**Hand-over after the visit: robot for a young inspection firm**

They inspect plant rooms, yards and greenhouses, and collect small samples. They want a four-wheeled driving base with a jointed arm and a gripper, 40 a year. The first ones go to users this season, so faults must be mended on site with hand tools.

- Arm folded: under 700 mm wide, 1.0 m long, 1.0 m high. Mass under 90 kg.
- Carries 490 N on its deck and 50 N in an open tray, together.
- Picks things up to 75 mm wide off the floor ahead and lays them in the tray. At least 0.8 m from shoulder to tool face, with 1.1 kg in the gripper at full stretch.
- 2.5 m/s on the flat. Turns on the spot, climbs 20° ramps, crosses 50 mm sills.
- Stop button or lost supply: it halts within 1.2 m from full speed, stays put on the ramp and keeps hold of the object. The arm may sink slowly but must not drop.
- Five hours on a charge, driving ten minutes in each hour at walking pace. One person changes the battery without opening the body.
- Rain and spray: IP33.

They have settled on these sensors:
- lidar, 98 mm diameter by 101 mm, seeing at least 170° ahead at shin height
- depth camera, 90 x 25 x 25 mm, looking forward
- dome camera, 124 mm diameter, looking down from at least 300 mm above the deck
- dome radio antenna, 114 mm diameter, and a satellite antenna, 60 x 82 mm

The maker is a small machine shop. It can take on simple moulds but no hardened moulds or dies, and its deburring tumbler takes nothing longer than 300 mm.

The designer's answer:

**What the ramp and the stretched arm ask**

I allow 80 kg for the robot, so with 56 kg of load it weighs 136 kg. On 20° it pulls back with 136 x 9.81 x sin 20° = 456 N. The deck load sits behind the axles' middle, so a rear wheel carries about 400 N. Turning on the spot drags the tyres sideways, but no wheel can need more than its grip: 400 N x 0.8 x 0.1175 m = 38 N·m, for seconds at a time. The drive's peak must cover that.

Over a bump I design for twice the wheel load. At the arm, 1.1 kg held 1.03 m from the shoulder makes 11 N·m. With the arm's own weight I estimate 46 N·m.

**Turning without steering**

A steered tyre of 235 x 136 mm sweeps a 272 mm circle. Two of them leave 156 mm of the permitted 700, and the battery is 186 mm wide. Roller wheels turn on the spot but suit sills and wet yards badly. So the wheels stay straight and the robot skid-steers, at the price of tyre wear.

**Motors in the wheels, battery between them**

Motor, brake and gear stack up to 131 mm. Two sets back to back need 262 mm, and only 204 mm lies between the suspension towers. They go into the wheels, which leaves a low tub for the battery.

The motor gives 3.4 N·m, far too little alone. A 12-tooth pinion drives two 60-tooth planets on fixed pins, and these drive a 132-tooth ring in the hub: 11 to 1, 35 N·m rated, 60 peak. At the peak each pin carries 2 x 568 = 1,136 N, against 3.7 kN for its needle bearing. At 3 m/s the motor turns at 2,680 rpm. The wheel runs on two bearings 116 mm apart, one on each side of the tyre's centre.

A spring-applied 3 N·m brake on each rotor gives 3 x 11 / 0.1175 = 281 N at the tyre. The downhill pair alone holds 562 N.

**Keeping four wheels on the ground**

With rigid axles one wheel lifts on rough ground and takes its drive and brake with it. A rocking axle keeps all four down but springs nothing, and the tall masts would take every shock. Each wheel therefore hangs on its own 159 mm swing arm with a coil-over damper. The spring is 125 N/mm and acts on a 48 mm lever against the wheel's 152 mm. Full load uses 6 to 7 of the 11° of upward travel. A rubber, then an acetal block, ends the travel.

Swing arms and towers are milled from 6061 plate, with related bores cut in one set-up. Pivot shafts are turned from 303 stainless.

**Seven joints to get past the masts**

The tray lies under the dome camera, with 297 mm between its rim and the camera. With six joints the hand's position dictates where the elbow goes. A seventh lets the elbow swing aside, so I accept its mass. Shoulder to tool face is 2 x 210.4 + 208.4 + 2 x 105.9 + 61.5 = 902 mm.

**Inside a joint**

Ordinary planetary gearing with 5 arcminutes of play would let the gripped object wander 1.5 mm at 1.03 m. I use flat strain wave sets of 100 to 1. The four large joints have 70 mm motors of 0.75 N·m. At the rated 47 N·m a motor must give 0.47 N·m before losses. The three small joints are rated at 13 N·m, and the wrist needs about 6.

A crossed roller bearing takes the bending moment straight from the link. Only torque then passes through the thin-walled cup that carries the strain gauges.

A friction brake would hold each joint still, but it needs the length behind the motor where the board and slip ring sit. Instead, the board shorts the windings when its bridge is off. I estimate that the loaded arm then sinks at under 30° a second.

**Shapes that forty a year can pay for**

Most joint parts are round, and turned in two chuckings with their seats in the first where possible. The links are hollow and bent, and no cutter reaches inside the bend. They are investment-cast in A356 with a 1.8 mm wall, thickened to 3 mm at the ends, where turned rings are bonded in. Four shapes make all six links, from four simple wax moulds, each for two halves that are then joined.

The body has deep hollows over the wheels that folded sheet can't follow, so it is one rotationally moulded PA6 shell, 4 mm thick. The silicone bands over the joint screws need two small press moulds. Nose, tray and grilles are sintered in PA12 and need none. Decks, panels and floor are laser-cut. Those too long for the tumbler get a 0.3 mm chamfer from a cutter.

**A gripper that keeps hold**

At a friction of 0.3 and a safety factor of two, 1.1 kg needs 1.1 x 9.81 x 2 / (2 x 0.3) = 36 N. A gear motor turns one worm between two bronze sectors, which gives an estimated 235 N at its peak, with a friction of 0.11 in the worm. The worm's lead angle is 4.2°. Even if grease brings the friction down to 0.08, it would need 4.9° to run back, so it locks without power. Spur gears would need a brake for that. The pads open to 85 mm.

**Where the sensors look**

On a mast the lidar would miss low obstacles, and the arm would cross its view. Under the nose it sees about 195°, until the front tyres cut in. Two carbon tubes, 368 mm long, carry the dome camera and antennas.

**Power and cables**

The battery holds 48 x 20 = 960 Wh, or 192 W for five hours. Computer, router, sensors and fans draw 76 W and the arm an estimated 36 W, which is 124 W through the converters. That leaves 68 W on average for driving, the contactors' coils and lifting the brakes.

The stop button opens a two-channel relay. It drops both contactors, the drives' enable inputs and the brakes' own supply. Each wheel has one lead, with a plug at each end and a free loop for the swing. The arm's cables run inside it, through slip rings in the four endless joints.

**Building and mending**

The floor plate takes tub, electrics, towers and wheels, then shell, rear deck with masts, arm and gripper. The battery goes in last. A joint comes out as a module once its band is stretched off and its radial screws are out. The front deck is split beside the arm, so it lifts off with the arm in place. Each half carries half of a foam collar that presses on the arm.

**Check against the brief**

- Size: met, 608 x 868 x 909 mm with the arm folded.
- Mass: 80 kg estimated; to be weighed.
- Deck and tray load: met at the springs, with 6 to 7 of 11° used. Sag of the 2 mm deck to be tested. Missed at the swing arms' pivots: a bump that puts 800 N on a rear wheel loads the inner 6001 bearing with up to about 2.5 kN, if spring and damper take it all before the acetal block helps, and its static rating is 2.36 kN. The towers need larger bearings there.
- Picking: met. Pads open 85 mm, reach is 902 mm, and a floor point 300 mm ahead of the nose is 751 mm from the shoulder. Letting go over the tray, between the masts, is to be tested.
- 1.1 kg at full stretch: not shown, as 46 of 47 N·m is only just enough and the 46 is an estimate. The arm's parts must be weighed and the sum redone before release; then to be tested.
- Speed, turning, ramp: met, at 2.5 m/s (the drives are set to it, as the 3 m/s that they could reach would make the braking distance (3 / 2.5)² = 1.44 times as long), 38 N·m of the 60 N·m peak, and 13 N·m a wheel of the rated 35.
- Sills: about 63 mm stays clear under the lidar with the front springs fully in and the rear ones fully out. Climbing to be tested.
- Holding on the ramp: met with the 3 N·m brakes, 562 N against 456; open until the weaker ones are chosen.
- Stopping: missed until the brakes are chosen. About 0.9 m is estimated, and to be tested, but the brakes could ask for 1,124 / 136 = 8.3 m/s², which may exceed the grip or lift the rear wheels under a tall load, and in reverse the front ones even sooner. Weaker brakes must keep them down, with a torque worked out for the tallest load, the 1.2 m and the ramp, which may then need all four.
- Keeping the object: to be tested under vibration, as the worm locks by under a degree.
- Arm without power: sinks and can't hold its place; rate to be tested. The estimated limit of 30° a second is 0.54 m/s at the stretched gripper. The buyer has to say whether that is slow enough; if not, the joints' boards need smaller braking resistors.
- Five hours: not settled until the draw of the coils and the wheel drives is known; to be tested. At 3% rolling resistance and 70% efficiency, both assumed, driving averages 136 x 9.81 x 0.03 x 1.4 / (0.7 x 6) = 13 W. The brakes take 4 x 10 / 6 = 7 W. A 15 Ah battery gives 144 W, and 144 - 124 - 13 - 7 = 0 W would be left for the coils. The 20 Ah one leaves 192 - 124 - 13 - 7 = 48 W for the coils, the wheel drives' own draw and a reserve. Its tub is 110 mm deep, and 100 - 30 - 3 = 67 mm stays clear under the tub's screws with the springs fully in.
- Battery change: the 11.5 kg battery slides out at the rear with the body shut, but six screws face the ground, four of them under the tub with less than 100 mm of room. Whether one person manages that is to be tried before release.
- IP33: to be tested under spray. Filters, splash walls and gaskets protect most of the body. The deck's hole leaves a gap of 5 to 6.5 mm round the arm, which the foam collar closes, as it is cut 0.6 mm tighter than the arm. The seam between the front deck's halves is 0.4 mm wide, too narrow for the 2.5 mm wire of IP33, but spray may seep in, so a strip of foam must go under it.
- Lidar and dome camera: met, 195° and 347 mm. The depth camera and both antennas have their mounts.
- Mending on site: met for wheels, joints and boxed units, which unscrew and are swapped whole. Pressed and bonded parts, the swing arms' pivots among them, need a bench. Each side's tower, plate and swing arms therefore come as one ready-built spare, which fits left and right and goes out with the first robots. Swapping it with hand tools is to be tried before they leave.
- Maker's limits: met. Seven simple moulds, none hardened, and no tumbled piece over 300 mm.

**To be done next**

The model that follows doesn't have the weaker brakes, the larger pivot bearings or the foam under the seam yet.

1. Ask how tall the deck's load gets, then choose the brakes: holds up release.
2. Choose the larger pivot bearings, then put together the first spare side and try its swap: holds up release too, as the first users must already mend on site.
3. Weigh the arm's parts and redo the shoulder's sum, ask the buyer about the arm's sinking, and let one person try the battery change: these hold up release as well.

design.py (build123d, millimetres) builds the pieces and their assembly, and ends with product, the parts list, where each made piece names the folder of its shop programs. Its other words: bodies: what moves as one, the first standing still; joins: how the copies of a body hold; joints: a tree, each at 0 in the pose drawn; stops: copies that meet at the end of a range; loops: pins that close a linkage; couples: gears, screws, belts and cables; rolls: how it runs on the floor; springs: their two ends; cables: drawn only; order: each copy with the way it comes from, and how far; show: about six seconds of the product at work; along: threaded on before the wire is fixed; bends: pressed aside as the other moves; carries: the load of its use; yearly: how many are made in a year; spec: the ratings, loads, sizes and flows of such a product; drives: what moves each axis; tools: tool points with their payload; tolerances: datums, sizes and fits that matter, by piece. Part 1 of 5:

FILE: design.py
"""Four-wheeled skid-steer base with sprung hub-motor wheels, a seven-axis arm and a two-finger gripper."""

import math
from collections import defaultdict
from functools import cache, partial
from itertools import accumulate
from types import SimpleNamespace as Sizes

from build123d import *


PITCH = {2: 0.4, 2.5: 0.45, 3: 0.5, 4: 0.7, 5: 0.8, 6: 1, 8: 1.25, 10: 1.5, 12: 1.5, 16: 1.5}  # metric threads; M12 and M16 are the connectors' fine ones
CLEAR = {2.5: 2.9, 3: 3.4, 4: 4.5, 5: 5.5, 6: 6.6, 8: 9, 10: 11}  # ISO 273 medium
LEAD_IN = 0.3
EDGE_BREAK = 0.3  # on cut edges that a hand meets, by tumbler or chamfer cutter
SLIP, TIGHT, BOND = 0.02, 0.01, 0.025  # on the radius: slip fit, press fit, glue line
FLOAT, CLINCH_HOLE = 0.1, 5.4  # end play of a shaft between two bearings; hole for a self-clinching nut M4

# Wheels and suspension
WHEELBASE, TRACK = 458, 466
TYRE_R, TYRE_LUGS, BEAD_R, RIM_HALF, BEAD_SQUEEZE = 117.5, 14, 73, 66, 1.5
TYRE_CASING = [(108.5, 0), (103.5, 48), (84, 68), (79.3, 68)]  # radius, half width: crown, shoulder, wall, bead
TYRE_TREAD = [(TYRE_R, 0), (111, 48), (98, 65.5)]
TYRE_LUG = [(-20, -11), (-8, -14), (8, 24), (15, 70), (2, 70), (-5, 27)]  # round the tyre, across it
DISC_R, DISC_T, DISC_RIM_PCR, DISC_HUB_PCR = 79, 2, 66.5, 41
PIVOT_X, PIVOT_Z, PIVOT_BOSS_R, PIVOT_D = 77.5, 165, 27, 16
PIVOT_PLATE_Y, PIVOT_PLATE_T, PIVOT_PLATE_X, PIVOT_CAP_T, PIVOT_CAP_PCR, PIVOT_SEAT_R = 173, 18, 104, 6, 22, 17
TIE_X, TIE_Z, TIE_D, TIE_SEAT = 47, 195, 12, 3  # the tie tubes sit in both plates, and so line up the pivots' bearings
TOWER_Y, TOWER_T, TOWER_HALF = 114, 12, 44  # inner pivot plate, which rises to carry the dampers
SWING_Y, SWING_T, SWING_HUB, SWING_END_R, MOTOR_PCR, MOTOR_PILOT_R = 154, 10, 38, 47, 38, 30
BUMP, DROOP = 11, 3.5  # degrees of swing
STOP_HALF, STOP_Z, STOP_H, STOP_SCREW_X, STOP_PITCH, COVER_SCREW_X = 32, 151, 16, 23, 7.5, 20
DAMPER_LOW, DAMPER_TOP, DAMPER_Y, DAMPER_EYE = (117.5, 192), (32, 327), 129, (14, 12)  # the eyes' places in x and z, in y, and their bore and width
COIL_OD, COIL_WIRE, COIL_FITTED, COIL_FREE, COIL_TURNS, COIL_SEAT = 29, 5.5, 66, 69.2, 5.75, 24  # 125 N/mm; the rated load takes 7 of the 11 degrees
BUMP_RUBBER = (16, 12.5)  # on the damper's rod; it cushions the last 2 degrees
AXLE = (WHEELBASE / 2 - PIVOT_X, TYRE_R - PIVOT_Z)  # from the pivot
DAMPER_LENGTH = math.dist(DAMPER_LOW, DAMPER_TOP)
SWING_TILT = math.degrees(math.atan2(AXLE[1], AXLE[0]))

# Hub motor
HUB_MOTOR = Sizes(od=85, stack=32, length=43, gap=63, bore=51, rim=2.2)
HUB_FOOT, HUB_FLOOR, HUB_STACK, CASE_END, CAP_FACE, CAP_PCR = SWING_Y - TRACK / 2, -63, -27.5, 20, 29.5, 46
CASE_BORE_R, LEAD_ROOM_R, LEAD_BAY = 41.4, 35, (20, -31.3)  # the bay in the brake's seat, its diameter and x, lets the leads round the brake
BRAKE = Sizes(d=71, z=-54, height=19, flange=3, pcr=38.4, hub=30, bore=15, hub_z=(-47, -37))
HUB_MODULE, SUN_TEETH, PLANET_TEETH, SUN_SHIFT, HUB_BACKLASH, GEAR_W = 0.8, 12, 60, 0.3, 0.06, 12
RING_TEETH = SUN_TEETH + 2 * PLANET_TEETH
PLANET_PCR = HUB_MODULE * (SUN_TEETH + PLANET_TEETH) / 2
WAVE_WASHER_H = 1.4  # behind the rotor's inner bearing, which slides in its seat
PLANET_WASHER, PLANET_PLAY, NEEDLE_W = (8, 21, 1), 0.15, 10  # a hardened thrust washer AS0821 on each side of a planet, and the play at each
PLANET_PIN = Sizes(d=8, length=32, cap=12.5, carrier=5.5, vent=4)  # shut in between the floors of its holes, this deep in cap and carrier; the vents take a drift
ROTOR_SEAT_R = 8 + 2.5 * TIGHT  # h5 in the aluminium rotor hub's H7, so that the hub still grips when the motor is hot
RING_Z = CAP_FACE + PLANET_WASHER[2] + PLANET_PLAY
CARRIER_Z, CARRIER_T, HUB_BORE_R, RING_PCR, HUB_COVER_Z = RING_Z + GEAR_W + PLANET_PLAY + PLANET_WASHER[2], 8, 62.5, 58, 53

# Body
FLOOR_Z, FLOOR_T, FLOOR_HALF, FLOOR_REAR = 210, 5, 121, -268
SHELL_BOTTOM, SHELL_TOP, SHELL_HALF, SHELL_REAR, SHELL_NOSE, SHELL_WALL, SHELL_ROUND = FLOOR_Z + FLOOR_T, 385, 183, -311, 325, 4, 17
SLOPE_X, SLOPE, TAPER_X, NOSE_HALF = 69, 14.3, 122, 118
DECK_T, DECK_HALF, DECK_ENDS, DECK_HOLE_D = 2, 159, (-289, 57), 105
REAR_DECK_SCREWS = [(x, y) for x in (-281, -116, 49) for y in (-151, 0, 151) if y or x > 0]
FRONT_DECK = [(14, 159), (60, 157), (237, 100)]  # down the slope from its ridge, half width
FRONT_DECK_SEAM = 138
FRONT_DECK_SCREWS = [(22, 0), *((u, side * y) for u, y in ((22, 151), (FRONT_DECK_SEAM, 123), (229, 94)) for side in (1, -1))]
SHELL_SCREWS = [(x, side * y) for x, y in ((-240, 107), (-190, 107), (200, 107), (295, 93)) for side in (1, -1)]
BADGE_X, BADGE_Z, BADGE_L, BADGE_H = -23, 308, 214, 46
BADGE_T = 1.5  # stiff enough to be tumbled
TUB_HALF, TUB_BOTTOM, TUB_ENDS, TUB_RAKE, TUB_T, TUB_FLANGE = 100, 100, (-186, 197), 26, 2, 24
TUB_SCREWS = [(x, side * 86) for x in (-178, -138, 0, 138, 215) for side in (1, -1)]
TUB_COVER_ENDS, TUB_COVER_SCREWS, TUB_COVER_LIP, TUB_SEAL_T, NEST = (6, 116), (25, 100), 20, 3, 0.5  # up the slope; a cover nests in the tub with NEST a side, for the scatter of their bends
TUB_SIDE_SCREW = (-187.5, 197)
HATCH_TAB, HATCH_SCREWS = (-264, 24), [(-256, -48), (-256, 48)]  # end and width of the hatch's two tabs, which are screwed to the floor plate from below, behind the wheels' axle
BATTERY, BATTERY_LEAD_Z, BATTERY_SCREWS = (350, 186, 99), 72.5, [(x, y) for x in (-150, 150) for y in (-70, 70)]
BATTERY_HANDLE, BATTERY_STOP, BATTERY_GUIDE, BATTERY_STOP_SCREWS = (20, 110, 12, 50), (12, 120), (300, 4, 18), (-45, 45)  # reach, width, height and place of the handle; the guides leave 1 a side
BATTERY_SOCKET = Sizes(at=(-201, 0), body=(25, 14), flange=(42, 18), screws=[(-17, 0), (17, 0)], plug=(21, 10), depth=11, grip=15)  # XT90, flush with the floor plate's underside
SPLASH_HALF, SPLASH_H, SPLASH_LIP, SPLASH_T = 127, 130, 24, 1.5  # between the dampers' wells and the electrics
REAR_FAN, FRONT_FAN = (-167, 96), (62, 101)
LIDAR_X, LIDAR_R, LIDAR_H, LIDAR_PCR, NOSE_R = 378, 49, 101, 36, 57
POD_Y, POD_Z, POD_R, POD_X, POD_BAND, POD_TIP, POD_STUDS = 91.5, 250, 16.5, 387.5, 28.5, 29, (11, 38)
BEZEL_X, BEZEL_Z, BEZEL_W, BEZEL_H, BEZEL_ROUND, CAMERA_Z = 387, 268.5, 114, 55, 22, 272
BEZEL_SCREWS = [(y, side * z) for y, z in ((-51, 12), (-32, 23), (0, 23), (32, 23), (51, 12)) for side in (1, -1)]
HOOD_TOP, HOOD_RIDGE, APRON_H, APRON_BLEND, APRON_SLIT = 292.5, (26, 32), 11, 32, (409, 24, 2.5, 2)  # the ridge's half width at both ends; the slit's x, length, width and depth
NOSE_SCREWS = [(0, 302), (67, 302), (-67, 302), (92, 280), (-92, 280)]
NOSE_FOOT_SCREWS = [(338, 80), (338, -80)]
PANEL_Z, PANEL_PITCH, REAR_POD_SPACER = 329, 44, 25
PANEL_HOLES = [(0, 0), (PANEL_PITCH + 4, 10), (-PANEL_PITCH - 4, 10), (PANEL_PITCH, -26), (-PANEL_PITCH, -26)]
MAST_X, MAST_Y, MAST_D, RISER_H, BRIDGE_Z, BRIDGE_T = -253, 93.5, 30, 29, 799, 4
CLAMP_SQUARE, CLAMP_BODY, CLAMP_FLANGE, CLAMP_H, CLAMP_PITCH, CLAMP_BOLT = 58, 39, 7, 49, 40, (25.5, 38)
TRAY_X, TRAY_L, TRAY_W, TRAY_H, TRAY_FRONT = -204, 124, 112, 50, 16
TRAY_SCREWS = [(x, y) for x in (-14, 22) for y in (-28, 28)]
GASKET_T, GASKET_GAP = 1.5, 1  # foam under the decks; their inserts stand proud and leave this gap
COLLAR_R, COLLAR_T, COLLAR_SQUEEZE = 62, 4, 0.6  # foam on the front deck, cut tighter than the arm
DECK_Z = SHELL_TOP + GASKET_GAP + DECK_T

# Electrics in the body, all: length, width, height, and where they stand
SERVO, CONVERTER, CONTACTOR, CHOPPER, REGULATOR = (100, 26, 68), (72, 32, 74), (66, 42, 52), (150, 60, 30), (56, 50, 34)
COMPUTER, RELAY, ROUTER, IMU = (170, 118, 52), (100, 24, 66), (100, 50, 30), (50, 32, 20)
SERVO_AT = {f"{end} {side}": (x, y) for end, x in (("front", 78), ("rear", -78)) for side, y in (("left", 85), ("right", -85))}  # upright beside the shelf, their sockets open to the top
UNITS_ON_FLOOR = [*(("Wheel drive", SERVO, Pos(*at)) for at in SERVO_AT.values()), ("Arm converter", CONVERTER, Pos(-224, -72)), ("Computer converter", CONVERTER, Pos(-224, 72)),
                  *(("Contactor", CONTACTOR, Pos(-218, y)) for y in (-32, 32)), ("Brake chopper", CHOPPER, Pos(0, 33)), ("Shunt regulator", REGULATOR, Pos(70, -40))]
UNITS_ON_SHELF = [("Computer", COMPUTER, Pos(-23, 0)), ("Stop relay", RELAY, Pos(75, 0) * Rot(0, 0, 90)), ("Router", ROUTER, Pos(113, 15) * Rot(0, 0, 90)), ("Inertial sensor", IMU, Pos(112.5, -54))]
POWER_BOARD, POWER_BOARD_AT, POWER_BOARD_HOLES = (76, 132), (-144, 0), [(0, 0), *((x, y) for x in (-33, 33) for y in (-61, 61))]
OUTLETS = ("rear left", "front left", "chopper", "arm converter", "front right", "rear right")
POWER_PLUGS = {"battery": (-14, 25), "first contactor": (-14, 41), "second contactor": (-14, 57), "main switch": (-23, -2), "computer converter": (-23, -16), "brakes": (-23, -30), "charger": (-23, -50),
               **{name: (27, 40 - 16 * k) for k, name in enumerate(OUTLETS)}}
XT90_PITCH = 11
SHELF_Z, SHELF_ENDS, SHELF_HALF, SHELF_T, CROSS_BAR, CROSS_BAR_SCREW_X = 274, (-110, 139.5), 71, 3, (40, 10), 12
EAR_T, EAR_IN, SOCKET, MOTOR_PLUG_H = 3, 5, (30, 10, 5), 22  # mounting flange of each unit; length, width and depth of its sockets

# Arm
ARM_X, SHOULDER_Z = 204, 521
BASE_HEIGHT, SHOULDER_RISE, UPPER_HALF, FOREARM, WRIST, TOOL = 156.4, 128.4, 210.4, 208.4, 105.9, 61.5
FIRST_STEP, SIDE_STEP = 5.4, 6.4
POSE = (-2, -43, 0, 129, 0, 46.5, 0)  # degrees from the arm standing straight up
ARM_FOOT_Z = SHOULDER_Z - SHOULDER_RISE - BASE_HEIGHT
ARM_FOOT_R, ARM_FOOT_T, ARM_FOOT_PCR = 64, 10, 55
SHOULDER_REACH, FOREARM_REACH, WRIST_REACH = 112.4, 195.4, 92.9  # from the roll seam to the pitch axis

# The two sizes of joint
LARGE = Sizes(name="Large", skin=46, half=16, lip=44.6, fit=41, step=39.5, spigot=43.4, spigot_l=6, ring_screw=(4, 8), ring_screws=6, ring_screw_z=9.2,
              motor=Sizes(od=70, stack=10, length=20, gap=51, bore=40, rim=2), case=38.3, bearing="6803", roller=(50, 66, 8), roller_z=6, seal=(55, 61, 4), lock=68,
              spline=(76, 7), spline_z=28, spline_pcr=35, spline_screw=(3, 14), flex=31.75, boss=(10, 20), boss_z=18, boss_pcr=15, boss_screw=(4, 16), boss_dowel=(4, 16), clip=(14.3, 18.7), cup=32.3, cup_rim=39.2, web=(17, 22), wave=15, bore=11, slip_ring=33)
SMALL = Sizes(name="Small", skin=36, half=13, lip=34.6, fit=32, step=31.3, spigot=33.5, spigot_l=5, ring_screw=(3, 8), ring_screws=4, ring_screw_z=7.6,
              motor=Sizes(od=50, stack=8, length=16, gap=35, bore=26, rim=1.6), case=28.3, bearing="6801", roller=(40, 51, 5), roller_z=5, seal=(44, 48, 3), lock=53,
              spline=(60, 5.5), spline_z=22, spline_pcr=27, spline_screw=(2.5, 12), flex=21.7, boss=(6.5, 13), boss_z=13, boss_pcr=10, boss_screw=(3, 12), boss_dowel=(3, 12), clip=(10.5, 14.1), cup=23.3, cup_rim=31, web=(13, 17), wave=11, bore=8.8, slip_ring=24)
FINE, WALL_Z, SHIELD_T, BOARD_RIM = 0.75, -4, 7, 4  # pitch of the lock rings' threads; inner face of the housing's front wall
NIP, SPLINE_DOWEL = 0.05, (3, 10)  # the seat is drawn down by NIP on to the housing, and nips the output bearing
SHIM_T, SHIM_W = 0.2, 1.5  # between that bearing and the seat; chosen for each joint to give the nip within 0.02, since the ring's width scatters by more
DIAMOND = Sizes(shank=4.8, neck=(2.8, 0.4), proud=5, land=0.8, flank=30)  # of those dowels: round length, grinding relief, height over the cup, width of the lands, angle of the flats; each lets the spline's hole lie 0.07 in or out
DOWEL_POSITION = 0.02  # the zone in which a torque cup's dowel holes lie, from its pilot
BOARD_R, BOARD_PCR, BOARD_T, CABLE_TUBE = 25, 22, 1.6, (8, 0.8)
BUS_IN, BUS_OUT, GAUGE_PLUG = (-19.5, 0), (19.5, 0), (9, 0)  # on a joint's board, seen from the output
BUS_SOCKET, BUS_MOUTH, MOTOR_PADS = (17.6, -1.6), 21.8, [(3, 16.8), (0, 17), (-3, 16.8)]  # seen from the board's parts
BEARINGS = {"6803": (17, 26, 5), "6801": (12, 21, 5), "6001": (12, 28, 8), "6903": (17, 30, 7), "688": (8, 16, 5), "684": (4, 9, 4), "61820": (100, 125, 13)}
SEAT_6001 = BEARINGS["6001"][1] / 2 - TIGHT  # N7
SLIDING_SEAT_6001 = BEARINGS["6001"][1] / 2 + TIGHT  # H7: the hub motor's rotor goes in with both its bearings on
for size in (LARGE, SMALL):
    size.stack_z = WALL_Z - 1 - (size.motor.length + size.motor.stack) / 2  # rear face of the laminations
    size.shield_z = WALL_Z - size.motor.length - 3
    size.board_z = size.shield_z - SHIELD_T - BOARD_RIM
    size.roller_top = size.roller_z + size.roller[2]
    size.cover_z = size.spline_z + size.spline[1]
    size.nose_z = size.roller_top - 1 - NIP  # the housing's front face
    size.hub_z = (size.spline_z - 1.4, size.cover_z - 2.7)  # the wave generator's hub

# Link skins, from the roll end round to the pitch joint's mouth: throat x, y; back x, y; half width; fullness
SHOULDER_SKIN = [(0, -46, 0, 46, 46, 2), (15, -46, 15, 46.5, 46, 2), (27, -42, 28, 50, 45, 2), (36, -24, 43, 54, 42, 2.1), (44, -2, 58, 55, 40, 2.2), (54, 13, 78, 55, 40, 2.3)]
UPPER_SKIN = [(0, -46, 0, 46, 46, 2), (20, -45, 20, 46, 45.5, 2), (44, -35, 45, 48, 42, 2), (68, -15, 72, 50, 36.5, 2.1), (94, 4, 100, 52, 34, 2.2), (120, 15, 130, 53.5, 34.5, 2.2), (136, 19, 158, 54.5, 36.5, 2.3)]
FOREARM_SKIN = [(0, -36, 0, 36, 36, 2), (18, -35, 18, 37, 35, 2), (46, -27, 46, 41, 33, 2), (73, -11, 75, 46, 31, 2.1), (99, 4, 104, 51, 31, 2.2), (121, 14, 133, 54, 33.5, 2.2), (137, 19, 159, 55, 36.5, 2.3)]
WRIST_SKIN = [(0, -36, 0, 36, 36, 2), (16, -35.5, 16, 36, 35.5, 2), (26, -30, 28, 39, 34, 2), (33, -13, 40, 43, 31.5, 2.1), (40, 6, 53, 47, 30.5, 2.2), (47, 17, 68, 49, 31.5, 2.3)]
LARGE_CAP, SMALL_CAP = 55, 49
LINK_WALL, LINK_COLLAR, LINK_COLLAR_L, LINK_GLUE = 1.8, 3, (7, 18), 0.3  # the wall thickens to a collar at each end
TOOL_R, TOOL_FACE, TOOL_PILOT_R, TOOL_FLANGE = 38, WRIST + TOOL - WRIST_REACH - SMALL.half, 28, 7.5
TOOL_SCREWS = [(x, y) for x in (-29.5, 29.5) for y in (-13, 13)]

# Gripper; z runs from the tool flange, y is the way the fingers open
PALM_R, PALM_Z, PALM_TOP, PALM_HALF, PALM_SLOT, PALM_PAD = 37.5, 32, 76, 14.5, 6.2, (27, 18, 8)
PIN_A, PIN_B, PIN_C, PIN_D = (30.6, 54.9), (12.7, 61.4), (62.1, 51.1), (68.2, 98.2)
PIN_E = (PIN_B[0] + PIN_D[0] - PIN_A[0], PIN_B[1] + PIN_D[1] - PIN_A[1])  # closes the parallelogram
PIN, OPENING, PAD_Z, PAD_L, PAD_W, PAD_T, TIP_T = 5, 85, 112, 37.5, 22, 1.5, 6
GRIP, CURL = 46.6, 20  # degrees of the knuckle from open to pads pressed together, and of the finger round an object
WORM_MODULE, WORM_D, WORM_ENDS, SECTOR_TEETH, SECTOR_T, SECTOR_AIM, SECTOR_SPAN, DRIVE_PIN_R = 0.8, 10.8, (45, 65.5), 63, 6, 180 - 4 * 360 / 63, 33, 13
WORM_LEAD = math.pi * WORM_MODULE
HOME_PIN_R, HOME_PIN_AIM, HOME_SLOT = 20, 182, (3.2, 25.3)  # a pin in the palm runs in each sector's slot, and stops it 0.7 degrees past open
LID_T, GRIP_MOTOR_SCREWS = 2.5, [(x, y) for x in (-20, 20) for y in (-5, 5)]
GRIP_MOTOR = Sizes(d=50, length=25, z=PALM_Z - LID_T, nose=BEARINGS["688"][1])  # 16 of motor, the size of the small joints', and 9 of planetary stage and output bearing
GRIP_BOARD_Z, PALM_SCREWS = GRIP_MOTOR.z - GRIP_MOTOR.length, [(x, y) for x in (-10.3, 10.3) for y in (-28.2, 28.2)]
WORM_SEAT = PALM_Z + 2  # of the 688; under it the motor's nose enters the same bore, and so centres the worm on the motor
TANG, TANG_PLAY, TANG_DEPTH, WORM_FOOT = 3, 0.1, 4, WORM_SEAT - 2.5  # the motor drives the worm by a tang in a slot, with more play a side than the nose leaves
PLUG_ROOM = Sizes(reach=34, width=19, top=8, corner=4.2)  # before each of the board's two sockets: 12 free for a plug 6 long and 12.4 wide
HEEL, HEEL_SLOPE, STOP_PIN = 15, 32, (12.5, 3)  # along the outer finger from its pin
FINGER_HALF, FINGER_IN, FINGER_FLOOR, FINGER_OUT, KNUCKLE_T = 13.5, 6.5, 6.4, 8.5, 3


# ---------------------------------------------------------------- Features that many pieces share
def polar(r, angle, centre=(0, 0)):
    return centre[0] + r * math.cos(math.radians(angle)), centre[1] + r * math.sin(math.radians(angle))


def circle_of(r, count, start=0):
    return [polar(r, start + k * 360 / count) for k in range(count)]


def aim(a, b):
    return math.degrees(math.atan2(b[1] - a[1], b[0] - a[0]))


def both_sides(half):
    return [*half, *((x, -y, *rest) for x, y, *rest in half[::-1] if y)]


def section(corners, edge=LEAD_IN):
    """Half section (radius, z) of a round piece, each outside corner broken for a lead-in."""
    turning = sum(a[0] * b[1] - b[0] * a[1] for a, b in zip(corners, corners[1:] + corners[:1]))
    points = []
    for k, here in enumerate(corners):
        p = Vector(*here)
        back, on = Vector(*corners[k - 1]) - p, Vector(*corners[(k + 1) % len(corners)]) - p
        if edge and here[0] and on.cross(back).Z * turning > 0 and abs(back.normalized().dot(on.normalized())) < 0.1 and min(back.length, on.length) > 2.2 * edge:
            points += [p + back.normalized() * edge, p + on.normalized() * edge]
        else:
            points.append(p)
    return Plane.XZ * Face(Wire.make_polygon(points))


def outline(corners, radius=0):
    """A flat outline through (x, y) or (x, y, corner radius)."""
    with BuildSketch(mode=Mode.PRIVATE) as flat:
        points = [c[:2] for c in corners]
        Polygon(*(points if sum(a[0] * b[1] - b[0] * a[1] for a, b in zip(points, points[1:] + points[:1])) > 0 else points[::-1]), align=None)
        for x, y, *own in corners:
            if r := (own[0] if own else radius):
                fillet(flat.vertices().sort_by_distance((x, y, 0))[0], r)
    return flat.sketch


def lever(a, ra, b, rb):
    """Two round ends and their tangents."""
    lean = math.degrees(math.acos((ra - rb) / math.dist(a, b)))
    with BuildSketch(mode=Mode.PRIVATE) as flat:
        with BuildLine():
            ThreePointArc(polar(ra, aim(a, b) + lean, a), polar(-ra, aim(a, b), a), polar(ra, aim(a, b) - lean, a))
            ThreePointArc(polar(rb, aim(a, b) - lean, b), polar(rb, aim(a, b), b), polar(rb, aim(a, b) + lean, b))
            for side in (1, -1):
                Line(polar(ra, aim(a, b) + side * lean, a), polar(rb, aim(a, b) + side * lean, b))
        make_face()
    return flat.sketch


def ring(bore, outside, z0, z1, edge=LEAD_IN):
    with BuildPart() as part:
        revolve(section([(bore / 2, z0), (outside / 2, z0), (outside / 2, z1), (bore / 2, z1)], edge), Axis.Z)
    return part.part


def on_face(z, spots, up=True):
    """Places on the face at z, their own z pointing out of it."""
    return [Pos(x, y, z) * Rot(0 if up else 180, 0, 0) for x, y in spots]


def on_rim(r, z, count, start=0):
    return [Rot(0, 0, start + k * 360 / count) * Pos(r, 0, z) * Rot(0, 90, 0) for k in range(count)]


def bore_at(places, steps):
    """Cuts a hole of these (radius, depth) steps at each place."""
    tool = Solid.revolve(section([(0, -steps[0][1]), *((r, -depth) for r, depth in steps), *([(0, -steps[-1][1])] if steps[-1][0] else [])], 0), 360, Axis.Z)
    add([at * tool for at in places], mode=Mode.SUBTRACT)


def holes(places, d, depth, blind=False):
    bore_at(places, [(d / 2, -0.5), (d / 2, depth), *([(0, depth + 0.3 * d)] if blind else [])])


def tapped(places, d, depth):
    """Blind thread, the core hole two pitches deeper."""
    core = round(d - PITCH[d], 2)
    bore_at(places, [(d / 2, -0.5), (d / 2, depth), (core / 2, depth), (core / 2, depth + 2 * PITCH[d]), (0, depth + 2 * PITCH[d] + 0.3 * core)])


def countersunk(places, d, depth):
    """For ISO 10642, the head's top at the place."""
    bore_at(places, [(1.12 * d + 0.8, -0.8), (CLEAR[d] / 2, 1.12 * d - CLEAR[d] / 2), (CLEAR[d] / 2, depth)])


def led_in(places, d):
    """The lead-in chamfer of a bore."""
    bore_at(places, [(d / 2 + LEAD_IN + 0.5, -0.5), (d / 2 - 0.5, LEAD_IN + 0.5)])


def counterbored(places, d, sunk, depth):
    wide = {3: 6, 4: 8, 5: 10, 6: 11}[d] / 2
    bore_at(places, [(wide, -0.5), (wide, sunk), (CLEAR[d] / 2, sunk), (CLEAR[d] / 2, depth)])


PRESSURE = math.radians(20)


def flank(module, teeth, shift, backlash, root, tip, pressure):
    """(radius, half angle of the tooth) up an involute flank."""
    base, involute = module * teeth / 2 * math.cos(pressure), lambda a: math.tan(a) - a
    half = (math.pi / 2 + 2 * shift * math.tan(pressure) - backlash / module) / teeth + involute(pressure)
    radii = [max(root, base) + (tip - max(root, base)) * f for f in (0, 0.4, 1)]
    return [(r, math.degrees(half - involute(math.acos(min(base / r, 1))))) for r in radii]


def gear(module, teeth, shift, backlash, addendum=1, dedendum=1.25, phase=0, only=None, pressures=(PRESSURE, PRESSURE)):
    """Outline of a spur gear with a tooth at phase; only: those teeth, as a sector."""
    root, tip = module * (teeth / 2 + shift - dedendum), module * (teeth / 2 + shift + addendum)
    up, down = (flank(module, teeth, shift, backlash, root, tip, pressure) for pressure in pressures)
    edges, last = [], None if only is None else (0, 0)
    for k in only or range(teeth):
        middle = phase + k * 360 / teeth
        rise, fall = [polar(r, middle - a) for r, a in up], [polar(r, middle + a) for r, a in down[::-1]]
        foot, heel = polar(root, middle - up[0][1]), polar(root, middle + down[0][1])
        edges += [Edge.make_line(last, foot)] if last else []
        edges += [Edge.make_three_point_arc(*rise), Edge.make_line(rise[-1], fall[0]), Edge.make_three_point_arc(*fall)]
        edges += [Edge.make_line(*ends) for side, ends in ((up, (foot, rise[0])), (down, (fall[-1], heel))) if side[0][0] > root + 1e-6]
        last = heel
    return Face(Wire([*edges, Edge.make_line(last, (0, 0) if only else polar(root, phase - up[0][1]))]))


# ---------------------------------------------------------------- Standard parts
CAP_HEAD = {2.5: 4.5, 3: 5.5, 4: 7, 5: 8.5, 6: 10}
LOCK_NUT_H = {5: 6.2, 6: 7}
HEXAGON = {3: (5.5, 2.4), 4: (7, 3.2), 5: (8, 4.7), 6: (10, 5.2), 8: (13, 6.8), 10: (16, 8.4), 12: (15, 4), 22: (27, 4)}  # across flats, height of the nut
SCREW_STANDARD = {"Cap": "ISO4762", "Button": "ISO7380", "Countersunk": "ISO10642", "Hexagon": "ISO4017", "Tapping": "TAPPING"}


@cache
def make_screw(kind, d, length):
    tip = [(0, -length), (0.1 * d, -length), (d / 2, 0.8 * d - length)] if kind == "Tapping" else [(0, -length), (0.39 * d, -length), (d / 2, 0.11 * d - length)]
    head = {"Cap": [(d / 2, 0), (CAP_HEAD.get(d, 0) / 2, 0), (CAP_HEAD.get(d, 0) / 2, 0.9 * d), (CAP_HEAD.get(d, 0) / 2 - 0.1 * d, d)],
            "Button": [(d / 2, 0), (0.95 * d, 0), (0.95 * d, 0.08 * d), (0.72 * d, 0.38 * d), (0.39 * d, 0.55 * d)],
            "Tapping": [(d / 2, 0), (0.95 * d, 0), (0.95 * d, 0.48 * d), (0.62 * d, 0.83 * d)],
            "Countersunk": [(d / 2, -0.62 * d), (1.12 * d, 0)], "Hexagon": [(d / 2, 0)]}[kind]
    with BuildPart() as screw:
        revolve(section([*tip, *head, (0, head[-1][1])], 0), Axis.Z)
        with BuildSketch(Plane.XY.offset(head[-1][1])):
            RegularPolygon(HEXAGON[d][0] / 2 if kind == "Hexagon" else 0.31 * d, 6, major_radius=False)
        if kind == "Hexagon":
            extrude(amount={4: 2.8, 6: 4, 8: 5.3}[d])
        else:
            extrude(amount=-0.4 * d, mode=Mode.SUBTRACT)
    return screw.part


@cache
def make_nut(d):
    with BuildPart() as nut:
        with BuildSketch():
            RegularPolygon(HEXAGON[d][0] / 2, 6, major_radius=False)
            Circle(d / 2, mode=Mode.SUBTRACT)
        extrude(amount=HEXAGON[d][1])
    return nut.part


@cache
def make_lock_nut(d):
    flats, height = HEXAGON[d]
    with BuildPart() as nut:
        add(make_nut(d))
        revolve(section([(d / 2, height), (0.47 * flats, height), (0.4 * flats, LOCK_NUT_H[d]), (d / 2, LOCK_NUT_H[d])], 0), Axis.Z)
    return nut.part


@cache
def make_clinch_nut():
    with BuildPart() as nut:
        revolve(section([(2, -0.9), (CLINCH_HOLE / 2, -0.9), (CLINCH_HOLE / 2, 0), (3.95, 0), (3.95, 2), (2, 2)], 0), Axis.Z)
    return nut.part


@cache
def make_insert(length):
    return ring(4, 5, -length, 0, 0)


@cache
def make_circlip(groove, outside, thickness):
    with BuildPart() as clip:
        add(ring(groove, outside, 0, thickness, 0))
        with Locations((outside / 2, 0, 0)):
            Box(outside - groove + 4, 2 + outside / 16, 4 * thickness, mode=Mode.SUBTRACT)
    return clip.part


@cache
def make_dowel(d, length):
    return ring(0, d, 0, length, 0.08 * d)


def make_diamond_dowel():
    """Above its round shank it is relieved to two lands, on y."""
    d, length = SPLINE_DOWEL
    land = (DIAMOND.land / 2, math.sqrt(d**2 - DIAMOND.land**2) / 2)
    slope = math.tan(math.radians(DIAMOND.flank))
    waist = land[0] + land[1] * slope
    with BuildPart() as dowel:
        add(make_dowel(d, length))
        add(ring(DIAMOND.neck[0], 2 * d, DIAMOND.shank - DIAMOND.neck[1], DIAMOND.shank, 0), mode=Mode.SUBTRACT)
        with BuildSketch(Plane.XY.offset(DIAMOND.shank)):
            Circle(d)
            Polygon((waist, 0), (0, waist / slope), (-waist, 0), (0, -waist / slope), align=None, mode=Mode.SUBTRACT)
        extrude(amount=length, mode=Mode.SUBTRACT)
    return dowel.part


def raceway(r, width, depth):
    """The groove by which the balls carry a thrust from ring to ring."""
    return [(r - deep, width / 2 + along) for deep, along in ((0, -1.6), (depth, -1.6 + depth), (depth, 1.6 - depth), (0, 1.6)) if depth]


@cache
def make_inner_ring(bore, outside, width, groove=0):
    land = bore / 2 + 0.16 * (outside - bore)
    with BuildPart() as inner:
        revolve(section([(bore / 2, 0), (land, 0), *raceway(land, width, groove), (land, width), (bore / 2, width)], 0.2), Axis.Z)
    return inner.part


@cache
def make_outer_ring(bore, outside, width, groove=0):
    """With the rolling elements and their seals, which lie 0.3 below the faces."""
    inner, land = bore / 2 + 0.16 * (outside - bore) + 0.05, outside / 2 - 0.14 * (outside - bore)
    with BuildPart() as outer:
        revolve(section([(inner, 0.3), (land, 0.3), (land, 0), (outside / 2, 0), (outside / 2, width), (land, width), (land, width - 0.3), (inner, width - 0.3), *raceway(inner, width, groove)[::-1]], 0.2), Axis.Z)
    return outer.part


def make_stator(motor):
    """Laminations from z = 0, with the end windings on both sides."""
    tall, outer, inner = (motor.length - motor.stack) / 2, motor.od / 2 - motor.rim, motor.gap / 2 + 1.3
    with BuildPart() as stator:
        revolve(section([(motor.gap / 2, 0), (inner, 0), (inner, -tall), (outer, -tall), (outer, 0), (motor.od / 2, 0), (motor.od / 2, motor.stack), (outer, motor.stack),
                         (outer, motor.stack + tall), (inner, motor.stack + tall), (inner, motor.stack), (motor.gap / 2, motor.stack)], 0.5), Axis.Z)
        with Locations((0, 0, -tall), (0, 0, motor.stack + tall)), PolarLocations((outer + inner) / 2, 18):
            Box(outer - inner + 2, 1, tall * 1.5, mode=Mode.SUBTRACT)  # between the coils
    return stator.part


def make_magnet_ring(motor):
    return ring(motor.bore, motor.gap - 1.2, -2, motor.stack + 2)


# ---------------------------------------------------------------- Wheel and hub motor
def crown(top, shoulder, wall, *inward):
    """Section of a crown arc between two shoulder arcs, closed by straight lines."""
    flipped = lambda p: (p[0], -p[1])
    arc, run = Edge.make_three_point_arc(flipped(shoulder), top, shoulder), both_sides([wall, *inward])
    shoulders = [Edge.make_tangent_arc(shoulder, arc % 1, wall), Edge.make_tangent_arc(flipped(shoulder), -(arc % 0), flipped(wall))]
    return Plane.XZ * Face(Wire([arc, *shoulders, *(Edge.make_line(a, b) for a, b in zip(run, run[1:]))]))


def make_tyre():
    with BuildPart() as tyre:
        revolve(crown(*TYRE_TREAD, (85, 60)), Axis.Z)
        lugs = [Rot(0, 0, (k + 0.5 - side / 4) * 360 / TYRE_LUGS) * (Plane.YZ.offset(80) * outline([(u, side * v) for u, v in TYRE_LUG])).face() for k in range(TYRE_LUGS) for side in (1, -1)]
        add(Part([Solid.extrude(lug, lug.normal_at() * 45) for lug in lugs]), mode=Mode.INTERSECT)
        revolve(crown(*TYRE_CASING, (TYRE_CASING[-1][0], RIM_HALF + BEAD_SQUEEZE), (0.98 * BEAD_R, RIM_HALF + BEAD_SQUEEZE)), Axis.Z)  # stretched on to the rim, squeezed between disc and ring
    return tyre.part


RIM_SECTION = [(HUB_BORE_R - 2 * TIGHT, -RIM_HALF), (BEAD_R, -RIM_HALF), (BEAD_R, -50), (66, -50), (66, 50), (BEAD_R, 50), (BEAD_R, RIM_HALF), (HUB_BORE_R, RIM_HALF), (HUB_BORE_R, 23), (60.8, 23),
               (60.8, BEARINGS["61820"][2] - RIM_HALF), (HUB_BORE_R - 2 * TIGHT, BEARINGS["61820"][2] - RIM_HALF)]
DISC_RIM_SCREWS, DISC_HUB_BOLTS, DISC_HUB_SCREWS = circle_of(DISC_RIM_PCR, 6), circle_of(DISC_HUB_PCR, 6, 30), circle_of(DISC_HUB_PCR, 3, 60)


def make_rim():
    with BuildPart() as rim:
        revolve(section(RIM_SECTION, 0.5), Axis.Z)
        tapped(on_face(RIM_HALF, DISC_RIM_SCREWS) + on_face(-RIM_HALF, DISC_RIM_SCREWS, False), 4, 9.5)
    return rim.part


def make_wheel_disc():
    with BuildPart() as disc:
        with BuildSketch():
            Circle(DISC_R)
        extrude(amount=DISC_T)
        holes(on_face(DISC_T, DISC_RIM_SCREWS + DISC_HUB_BOLTS + DISC_HUB_SCREWS), CLEAR[4], DISC_T + 1)
    return disc.part


def make_bead_ring():
    with BuildPart() as bead:
        with BuildSketch():
            Circle(DISC_R)
            Circle(57, mode=Mode.SUBTRACT)
        extrude(amount=DISC_T)
        holes(on_face(DISC_T, DISC_RIM_SCREWS), CLEAR[4], DISC_T + 1)
    return bead.part


CLIP_Z, MOTOR_BOLTS, CAP_SCREWS, CONNECTOR_AT = BEARINGS["61820"][2] - RIM_HALF, circle_of(MOTOR_PCR, 6, 30), circle_of(CAP_PCR, 4, 45), (-20, 0)
BRAKE_SCREWS = [polar(BRAKE.pcr, angle) for angle in (60, 120, 240, 300)]  # between the motor's bolts
CASE_SECTION = [(0, HUB_FOOT - SWING_T), (MOTOR_PILOT_R - SLIP, HUB_FOOT - SWING_T), (MOTOR_PILOT_R - SLIP, HUB_FOOT), (53, HUB_FOOT), (53, -RIM_HALF), (50, -RIM_HALF), (50, CLIP_Z), (48.25, CLIP_Z), (48.25, CLIP_Z + 3.15),
                (49.8, CLIP_Z + 3.15), (49.8, CASE_END), (HUB_MOTOR.od / 2 + BOND, CASE_END), (HUB_MOTOR.od / 2 + BOND, HUB_STACK), (CASE_BORE_R, HUB_STACK), (CASE_BORE_R, BRAKE.z),
                (LEAD_ROOM_R, BRAKE.z), (LEAD_ROOM_R, HUB_FLOOR), (SLIDING_SEAT_6001, HUB_FLOOR),
                (SLIDING_SEAT_6001, HUB_FLOOR - 8 - WAVE_WASHER_H), (0, HUB_FLOOR - 8 - WAVE_WASHER_H)]


def make_stator_case():
    with BuildPart() as case:
        revolve(section(CASE_SECTION), Axis.Z)
        tapped(on_face(HUB_FOOT, MOTOR_BOLTS, False), 6, 12)
        tapped(on_face(CASE_END, CAP_SCREWS), 4, 8)
        tapped(on_face(BRAKE.z, BRAKE_SCREWS), 3, 6.5)
        bore_at(on_face(BRAKE.z, [(LEAD_BAY[1], 0)]), [(LEAD_BAY[0] / 2, -0.5), (LEAD_BAY[0] / 2, BRAKE.z - HUB_FLOOR)])
        holes(on_face(HUB_FOOT - SWING_T, [CONNECTOR_AT], False), 9, HUB_FLOOR - HUB_FOOT + SWING_T + 1)
        tapped(on_face(HUB_FOOT - SWING_T, [CONNECTOR_AT], False), 16, 10.5)
    return case.part


def make_wheel_brake():
    """Springs apply it and its coil lifts it. The motor's leads pass beside the flats of its flange."""
    with BuildPart() as brake:
        add(ring(BRAKE.hub + 0.4, 2 * (CASE_BORE_R - SLIP), 0, BRAKE.flange))
        Box(BRAKE.d + 0.4, 100, 20, mode=Mode.INTERSECT)
        add(ring(BRAKE.hub + 0.4, BRAKE.d, 1, BRAKE.height))
        holes(on_face(BRAKE.flange, BRAKE_SCREWS), CLEAR[3], BRAKE.flange + 1)
    return brake.part


def make_brake_hub():
    """Its splines slide in the brake's friction disc."""
    return ring(BRAKE.bore, BRAKE.hub, *BRAKE.hub_z)


CAP_BACK, PLANET_PINS, CARRIER_POSTS, RING_SCREWS = CASE_END - 7, circle_of(PLANET_PCR, 2), circle_of(PLANET_PCR + 6, 2, 90), circle_of(RING_PCR, 4, 45)
CAP_SECTION = [(SLIDING_SEAT_6001, CAP_BACK), (HUB_MOTOR.od / 2, CAP_BACK), (HUB_MOTOR.od / 2, CASE_END), (51.2, CASE_END), (51.2, CAP_FACE), (12.2, CAP_FACE), (12.2, CAP_BACK + 8), (SLIDING_SEAT_6001, CAP_BACK + 8)]


def make_motor_cap():
    with BuildPart() as cap:
        revolve(section(CAP_SECTION), Axis.Z)
        countersunk(on_face(CAP_FACE, CAP_SCREWS), 4, CAP_FACE - CASE_END + 0.1)
        holes(on_face(CAP_FACE, PLANET_PINS), PLANET_PIN.vent, 17)
        holes(on_face(CAP_FACE, PLANET_PINS), PLANET_PIN.d - 2 * TIGHT, PLANET_PIN.cap, blind=True)
        holes(on_face(CAP_FACE, CARRIER_POSTS), 6, 17)
    return cap.part


SUN_ENDS = (CAP_FACE, CARRIER_Z - 0.3)
SUN_TIP = HUB_MODULE * (SUN_TEETH / 2 + SUN_SHIFT + 1)
ROTOR_HUB_Z = (HUB_STACK - 4, HUB_STACK + HUB_MOTOR.stack + 2)
PINION_SECTION = [(0, HUB_FLOOR - 8), (6, HUB_FLOOR - 8), (6, HUB_FLOOR), (7.3, HUB_FLOOR), (7.3, BRAKE.hub_z[0] - 1), (BRAKE.bore / 2 + 2 * TIGHT, BRAKE.hub_z[0]), (BRAKE.bore / 2 + 2 * TIGHT, BRAKE.hub_z[1]),
                  (9.5, BRAKE.hub_z[1]), (9.5, ROTOR_HUB_Z[0]), (ROTOR_SEAT_R, ROTOR_HUB_Z[0]), (ROTOR_SEAT_R, ROTOR_HUB_Z[1]),
                  (7.5, ROTOR_HUB_Z[1]), (7.5, CAP_BACK), (6, CAP_BACK), (6, CAP_BACK + 8), (3.9, CAP_BACK + 8), (3.9, SUN_ENDS[0]), (SUN_TIP, SUN_ENDS[0]), (SUN_TIP, SUN_ENDS[1]), (0, SUN_ENDS[1])]


def make_pinion_shaft():
    with BuildPart() as shaft:
        revolve(section([*PINION_SECTION[:-3], (0, SUN_ENDS[0])]), Axis.Z)
        extrude(Pos(0, 0, SUN_ENDS[0]) * gear(HUB_MODULE, SUN_TEETH, SUN_SHIFT, HUB_BACKLASH), SUN_ENDS[1] - SUN_ENDS[0], (0, 0, 1))
    return shaft.part


ROTOR_HUB_SECTION = [(8, ROTOR_HUB_Z[0]), (27.5, ROTOR_HUB_Z[0]), (27.5, HUB_STACK - 2), (HUB_MOTOR.bore / 2 - BOND, HUB_STACK - 2), (HUB_MOTOR.bore / 2 - BOND, ROTOR_HUB_Z[1]), (8, ROTOR_HUB_Z[1])]


def make_rotor_hub():
    with BuildPart() as hub:
        revolve(section(ROTOR_HUB_SECTION), Axis.Z)
    return hub.part


PLANET_BORE = 12 - 1.5 * TIGHT  # N6, for the drawn cup of a needle bearing HK0810; its pin is h6


def make_planet():
    with BuildPart() as planet:
        extrude(gear(HUB_MODULE, PLANET_TEETH, -SUN_SHIFT, HUB_BACKLASH), GEAR_W, (0, 0, 1))
        bore_at(on_face(GEAR_W, [(0, 0)]), [(PLANET_BORE / 2 + LEAD_IN, 0), (PLANET_BORE / 2, LEAD_IN), (PLANET_BORE / 2, GEAR_W - LEAD_IN), (PLANET_BORE / 2 + LEAD_IN, GEAR_W)])
    return planet.part


def make_needle_bearing():
    """Pressed in below both faces of the planet; cup and needles are one ring."""
    return ring(8.04, 12, (GEAR_W - NEEDLE_W) / 2, (GEAR_W + NEEDLE_W) / 2)


def make_planet_washer():
    bore, outside, thickness = PLANET_WASHER
    return ring(bore + 0.1, outside, 0, thickness, 0)


RING_R = HUB_BORE_R - 0.07


def ring_gear_teeth():
    return gear(HUB_MODULE, RING_TEETH, -SUN_SHIFT, -HUB_BACKLASH, 1.25, 0.95, 180 / RING_TEETH)


def make_ring_gear():
    with BuildPart() as wheel:
        add(ring(0, 2 * RING_R, 0, GEAR_W))
        extrude(ring_gear_teeth(), GEAR_W, (0, 0, 1), mode=Mode.SUBTRACT)
        holes(on_face(GEAR_W, RING_SCREWS), CLEAR[4], GEAR_W + 1)
    return wheel.part


CARRIER_SECTION = [(0, CARRIER_Z), (43, CARRIER_Z), (43, CARRIER_Z + CARRIER_T), (10.3, CARRIER_Z + CARRIER_T), (10.3, HUB_COVER_Z), (8.5, HUB_COVER_Z), (8.5, HUB_COVER_Z + 7), (0, HUB_COVER_Z + 7)]


def make_carrier():
    with BuildPart() as carrier:
        revolve(section(CARRIER_SECTION), Axis.Z)
        holes(on_face(CARRIER_Z, PLANET_PINS, False), PLANET_PIN.vent, CARRIER_T + 1)
        holes(on_face(CARRIER_Z, PLANET_PINS, False), PLANET_PIN.d + 2 * SLIP, PLANET_PIN.carrier, blind=True)
        countersunk(on_face(CARRIER_Z + CARRIER_T, CARRIER_POSTS), 6, CARRIER_T + 1)
    return carrier.part


def make_carrier_post():
    return ring(CLEAR[6], 14, 0, CARRIER_Z - CAP_FACE)


O_RING, O_RING_Z = (120, 2), 60
HUB_COVER_SECTION = [(0, RIM_HALF), (HUB_BORE_R - SLIP, RIM_HALF), (HUB_BORE_R - SLIP, O_RING_Z + 1.4), (HUB_BORE_R - 1.6, O_RING_Z + 1.4), (HUB_BORE_R - 1.6, O_RING_Z - 1.4), (HUB_BORE_R - SLIP, O_RING_Z - 1.4),
                     (HUB_BORE_R - SLIP, RING_Z + GEAR_W), (54, RING_Z + GEAR_W), (54, HUB_COVER_Z), (15 - TIGHT, HUB_COVER_Z), (15 - TIGHT, HUB_COVER_Z + 7), (13.3, HUB_COVER_Z + 7), (13.3, HUB_COVER_Z + 9), (0, HUB_COVER_Z + 9)]

def make_hub_cover():
    with BuildPart() as cover:
        revolve(section(HUB_COVER_SECTION), Axis.Z)
        tapped(on_face(RIM_HALF, DISC_HUB_BOLTS + DISC_HUB_SCREWS) + on_face(RING_Z + GEAR_W, RING_SCREWS, False), 4, 9)
    return cover.part


def make_hub_o_ring():
    """Stretched into its groove."""
    with BuildPart() as seal:
        Torus(HUB_BORE_R - 0.8, O_RING[1] / 2)
    return seal.part


WAVE_WASHER = (23, 27.6, 0.3)


def make_wave_washer():
    """At its working height; free it stands 3.4 high."""
    bore, outside, sheet = WAVE_WASHER
    swing = (WAVE_WASHER_H - sheet) / 2
    edge = lambda d: Edge.make_spline([(*polar(d / 2, angle), swing + swing * math.cos(math.radians(3 * angle))) for angle in range(0, 360, 10)], periodic=True)
    with BuildPart() as washer:
        extrude(Face.make_surface_from_curves(edge(bore), edge(outside)), sheet, (0, 0, 1))
    return washer.part


ELBOW_H, ELBOW_L = 16, 36
ELBOW_SWIVEL, LEAD_OUT, LEAD_LOOP = 40, 23, (124, 121, 127)  # the plug points this far below the swing arm; its lead runs out to a first corner and round a second, in a loop that takes the swing


def make_motor_connector():
    """The angled socket swivels on its M16 stud; the lead's plug points along -x."""
    with BuildPart() as connector:
        revolve(section([(4.5, -8), (8, -8), (8, 1), (9, 1), (9, ELBOW_H + 11), (0, ELBOW_H + 11), (0, 0), (4.5, 0)]), Axis.Z)
        with BuildSketch():
            RegularPolygon(9.5, 6, major_radius=False)
        extrude(amount=3.5)
        with Locations(Pos(0, 0, ELBOW_H) * Rot(0, -90, 0)):
            Cylinder(8, ELBOW_L, align=(Align.CENTER, Align.CENTER, Align.MIN))
            with Locations((0, 0, ELBOW_L / 2 + 3)):
                Cylinder(10.5, ELBOW_L / 2)
    return connector.part


# ---------------------------------------------------------------- Suspension; plates lie in x (along the robot) and y (up), z across the robot
DAMPER_LUG = (DAMPER_LOW[0] - PIVOT_X, DAMPER_LOW[1] - PIVOT_Z)
ARM_BOLTS = [polar(MOTOR_PCR, SWING_TILT + 30 + 60 * k, AXLE) for k in range(6)]


def swung(x, z, angle):
    """Where a point of the chassis lies on the arm when the arm has swung up by angle."""
    return polar(math.hypot(x - PIVOT_X, z - PIVOT_Z), aim((PIVOT_X, PIVOT_Z), (x, z)) - angle)


def make_swing_arm():
    """The outer face is z = 0. The forked tail ends the travel on the stop block."""
    top, bottom = STOP_Z + STOP_H / 2, STOP_Z - STOP_H / 2
    tail = [(0, 18), (*swung(20, top + 11, BUMP), 4), (*swung(20, top, BUMP), 2), (*swung(STOP_HALF + 8, top, BUMP), 5.5), (*swung(STOP_HALF + 8, bottom, -DROOP), 5.5), (*swung(20, bottom, -DROOP), 2),
            (*swung(20, bottom - 10, -DROOP), 4), (*swung(STOP_HALF + 16, bottom - 10, -DROOP), 10), (0, -18)]
    with BuildSketch() as hub:
        Circle(PIVOT_BOSS_R)
        add(outline(tail))
        fillet(hub.vertices().filter_by(lambda v: v.X < -5 and abs(math.hypot(v.X, v.Y) - PIVOT_BOSS_R) < 0.01), 6)
    with BuildPart() as arm:
        with BuildSketch() as plate:
            add(lever((0, 0), PIVOT_BOSS_R, AXLE, SWING_END_R))
            add(lever((DAMPER_LUG[0] - 6, 6), 20, DAMPER_LUG, 10))
            fillet(plate.vertices().filter_by(lambda v: 10 < v.X < 70 and v.Y > 0 and math.dist((v.X, v.Y), DAMPER_LUG) > 10.1), 8)
        extrude(amount=-SWING_T)
        extrude(hub.sketch, -SWING_HUB)
        holes(on_face(-SWING_HUB, [(0, 0)], False), PIVOT_D, SWING_HUB + 0.5)
        holes(on_face(-SWING_T, [AXLE], False), 2 * MOTOR_PILOT_R, SWING_T + 0.5)
        led_in(on_face(0, [(0, 0)]), PIVOT_D)
        led_in(on_face(0, [AXLE]), 2 * MOTOR_PILOT_R)
        holes(on_face(-SWING_T, ARM_BOLTS, False), CLEAR[6], SWING_T + 0.5)
        holes(on_face(-SWING_T, [DAMPER_LUG], False), 8, SWING_T + 0.1)
    return arm.part


def make_mirrored_swing_arm():
    with BuildPart() as arm:
        add(mirror(make_swing_arm(), Plane.YZ, mode=Mode.PRIVATE))
    return arm.part


PIVOT_BEARING_Y = PIVOT_PLATE_Y - 2  # outer face of the outer bearing
PIVOT_SHAFT_SECTION = [(0, TOWER_Y - 8), (6 - SLIP, TOWER_Y - 8), (6 - SLIP, TOWER_Y), (7.9, TOWER_Y), (7.9, SWING_Y - SWING_HUB - 0.6), (PIVOT_D / 2 + 2 * TIGHT, SWING_Y - SWING_HUB), (PIVOT_D / 2 + 2 * TIGHT, SWING_Y), (10, SWING_Y), (10, SWING_Y + 4), (8, SWING_Y + 4),
                       (8, PIVOT_BEARING_Y - 8), (6, PIVOT_BEARING_Y - 8), (6, PIVOT_BEARING_Y - 2), (3.9, PIVOT_BEARING_Y - 2), (3.9, PIVOT_BEARING_Y + 0.5), (5, PIVOT_BEARING_Y + 0.5), (5, PIVOT_BEARING_Y + 10), (0, PIVOT_BEARING_Y + 10)]


def make_pivot_shaft():
    with BuildPart() as shaft:
        revolve(section(PIVOT_SHAFT_SECTION), Axis.Z)
    return shaft.part


PIVOT_CAP_SECTION = [(SEAT_6001, -14), (PIVOT_SEAT_R - SLIP, -14), (PIVOT_SEAT_R - SLIP, 0), (PIVOT_BOSS_R, 0), (PIVOT_BOSS_R, PIVOT_CAP_T), (12.3, PIVOT_CAP_T), (12.3, -2), (SEAT_6001, -2)]
PIVOT_CAP_SCREWS = circle_of(PIVOT_CAP_PCR, 4, 45)


def make_pivot_housing():
    with BuildPart() as housing:
        revolve(section(PIVOT_CAP_SECTION, 0.5), Axis.Z)
        counterbored(on_face(PIVOT_CAP_T, PIVOT_CAP_SCREWS), 4, 3.5, PIVOT_CAP_T + 0.1)
    return housing.part


PIVOTS, TIES = [(-PIVOT_X, 0), (PIVOT_X, 0)], [(-TIE_X, TIE_Z - PIVOT_Z), (TIE_X, TIE_Z - PIVOT_Z)]
PLATE_TOP, PLATE_SCREWS, TOWER_SCREWS = FLOOR_Z - PIVOT_Z, (-62, -33, 33, 62), (-60, 60)
COVER_SCREWS = [(-COVER_SCREW_X, TIE_Z - PIVOT_Z), (COVER_SCREW_X, TIE_Z - PIVOT_Z)]
STOP_SCREWS = [(-STOP_SCREW_X, STOP_Z - PIVOT_Z), (STOP_SCREW_X, STOP_Z - PIVOT_Z)]


def pivot_outline():
    inner, low = 2 * PIVOT_X - PIVOT_PLATE_X - 2, -PIVOT_BOSS_R - 1
    half = [(PIVOT_PLATE_X + 1, PLATE_TOP, 0), (PIVOT_PLATE_X + 1, low, PIVOT_BOSS_R), (inner, low, PIVOT_BOSS_R), (inner, 15, 12)]
    return outline([*half, *((-x, y, r) for x, y, r in half[::-1])])


def make_pivot_plate():
    with BuildPart() as plate:
        extrude(pivot_outline(), -PIVOT_PLATE_T)
        holes(on_face(0, PIVOTS), 2 * PIVOT_SEAT_R, PIVOT_PLATE_T + 1)
        tapped(on_face(0, [(x + u, v) for x, _ in PIVOTS for u, v in PIVOT_CAP_SCREWS]), 4, 9)
        tapped(on_face(0, COVER_SCREWS), 5, 10)
        counterbored(on_face(0, TIES), 6, 7, PIVOT_PLATE_T + 1)
        holes(on_face(-PIVOT_PLATE_T, TIES, False), TIE_D + 2 * SLIP, TIE_SEAT)
        led_in(on_face(0, PIVOTS), 2 * PIVOT_SEAT_R)
        tapped([Pos(x, PLATE_TOP, -PIVOT_PLATE_T / 2) * Rot(-90, 0, 0) for x in PLATE_SCREWS], 5, 10.5)
    return plate.part


DAMPER_PINS, CROSS_BAR_SCREWS = [(side * DAMPER_TOP[0], DAMPER_TOP[1] - PIVOT_Z) for side in (-1, 1)], [(side * CROSS_BAR_SCREW_X, SHELF_Z - CROSS_BAR[1] / 2 - PIVOT_Z) for side in (-1, 1)]


def make_tower():
    """Inner pivot plate; its window carries the stop block's inner end."""
    top, low = DAMPER_TOP[1] + 12 - PIVOT_Z, -22
    half = [(TOWER_HALF, top, 10), (TOWER_HALF, PLATE_TOP - 5, 3.4), (TOWER_HALF + 7, PLATE_TOP - 5, 3.4), (TOWER_HALF + 7, PLATE_TOP, 0), (PIVOT_X + 22, PLATE_TOP, 0), (PIVOT_X + 22, low, 21), (PIVOT_X - 14, low, 12), (STOP_HALF + 14, STOP_Z - STOP_H / 2 - 15 - PIVOT_Z, 12)]
    with BuildPart() as tower:
        extrude(outline([*half, *((-x, y, r) for x, y, r in half[::-1])]), -TOWER_T)
        with BuildSketch():
            with Locations((0, STOP_Z - PIVOT_Z)):
                SlotOverall(2 * STOP_HALF + STOP_H + 1, STOP_H + 0.4)
        extrude(amount=-TOWER_T, mode=Mode.SUBTRACT)
        holes(on_face(0, PIVOTS), 24.4, TOWER_T + 1)
        holes(on_face(0, PIVOTS), 2 * SEAT_6001, BEARINGS["6001"][2] + 2 * FLOAT)
        holes(on_face(0, TIES), TIE_D + 2 * SLIP, TIE_SEAT)
        led_in(on_face(0, PIVOTS), 2 * SEAT_6001)
        holes(on_face(0, TIES), 6, TOWER_T + 1)
        holes(on_face(0, DAMPER_PINS), 8, TOWER_T + 1)
        holes(on_face(0, CROSS_BAR_SCREWS), CLEAR[4], TOWER_T + 1)
        tapped([Pos(x, PLATE_TOP, -TOWER_T / 2) * Rot(-90, 0, 0) for x in TOWER_SCREWS], 5, 10.5)
    return tower.part


def make_tie_tube():
    return ring(CLEAR[6], TIE_D, -TIE_SEAT, PIVOT_PLATE_Y - PIVOT_PLATE_T - TOWER_Y + TIE_SEAT, 0.5)


def make_centre_plate():
    """Holds the stop block's outer end, in the second of a row of four holes."""
    half = [(28, 43, 6), (28, 14, 3), (41, 14, 8), (41, -48, 14)]
    with BuildPart() as plate:
        extrude(outline([*half, *((-x, y, r) for x, y, r in half[::-1])]), 4)
        with BuildSketch():
            with Locations(*moved(STOP_SCREWS, (0, -STOP_PITCH / 2))):
                Rectangle(4, 3 * STOP_PITCH)
                with GridLocations(0, STOP_PITCH, 1, 4):
                    Circle(CLEAR[6] / 2)
        extrude(amount=4, mode=Mode.SUBTRACT)
        holes(on_face(4, COVER_SCREWS), CLEAR[5], 5)
    return plate.part


STOP_LENGTH = PIVOT_PLATE_Y - TOWER_Y + TOWER_T - 1


def make_stop_block():
    with BuildPart() as block:
        Box(2 * STOP_HALF, STOP_H, STOP_LENGTH, align=(Align.CENTER, Align.CENTER, Align.MAX))
        tapped(on_face(0, [(x, 0) for x, _ in STOP_SCREWS]), 6, 18)
    return block.part


def damper_eye():
    with BuildPart(Plane.XZ) as eye:
        Cylinder(DAMPER_EYE[0] / 2 + 3, DAMPER_EYE[1])
        Cylinder(DAMPER_EYE[0] / 2, DAMPER_EYE[1], mode=Mode.SUBTRACT)
    return eye.part


def make_damper_body():
    """From the upper eye down -z; its threaded collar sets the preload."""
    collar = COIL_SEAT + COIL_FITTED - DAMPER_LENGTH
    with BuildPart() as body:
        revolve(section([(0, -8), (5.5, -8), (5.5, -12), (11, -12), (11, collar + 7), (COIL_OD / 2, collar + 7), (COIL_OD / 2, collar), (8.5, collar), (8.5, -112), (4.03, -112), (4.03, -40), (0, -40)]), Axis.Z)
        add(damper_eye())
    return body.part


ROD_THREAD = (15, COIL_SEAT + 4)


def make_damper_rod():
    return ring(0, 8, ROD_THREAD[0], 100)
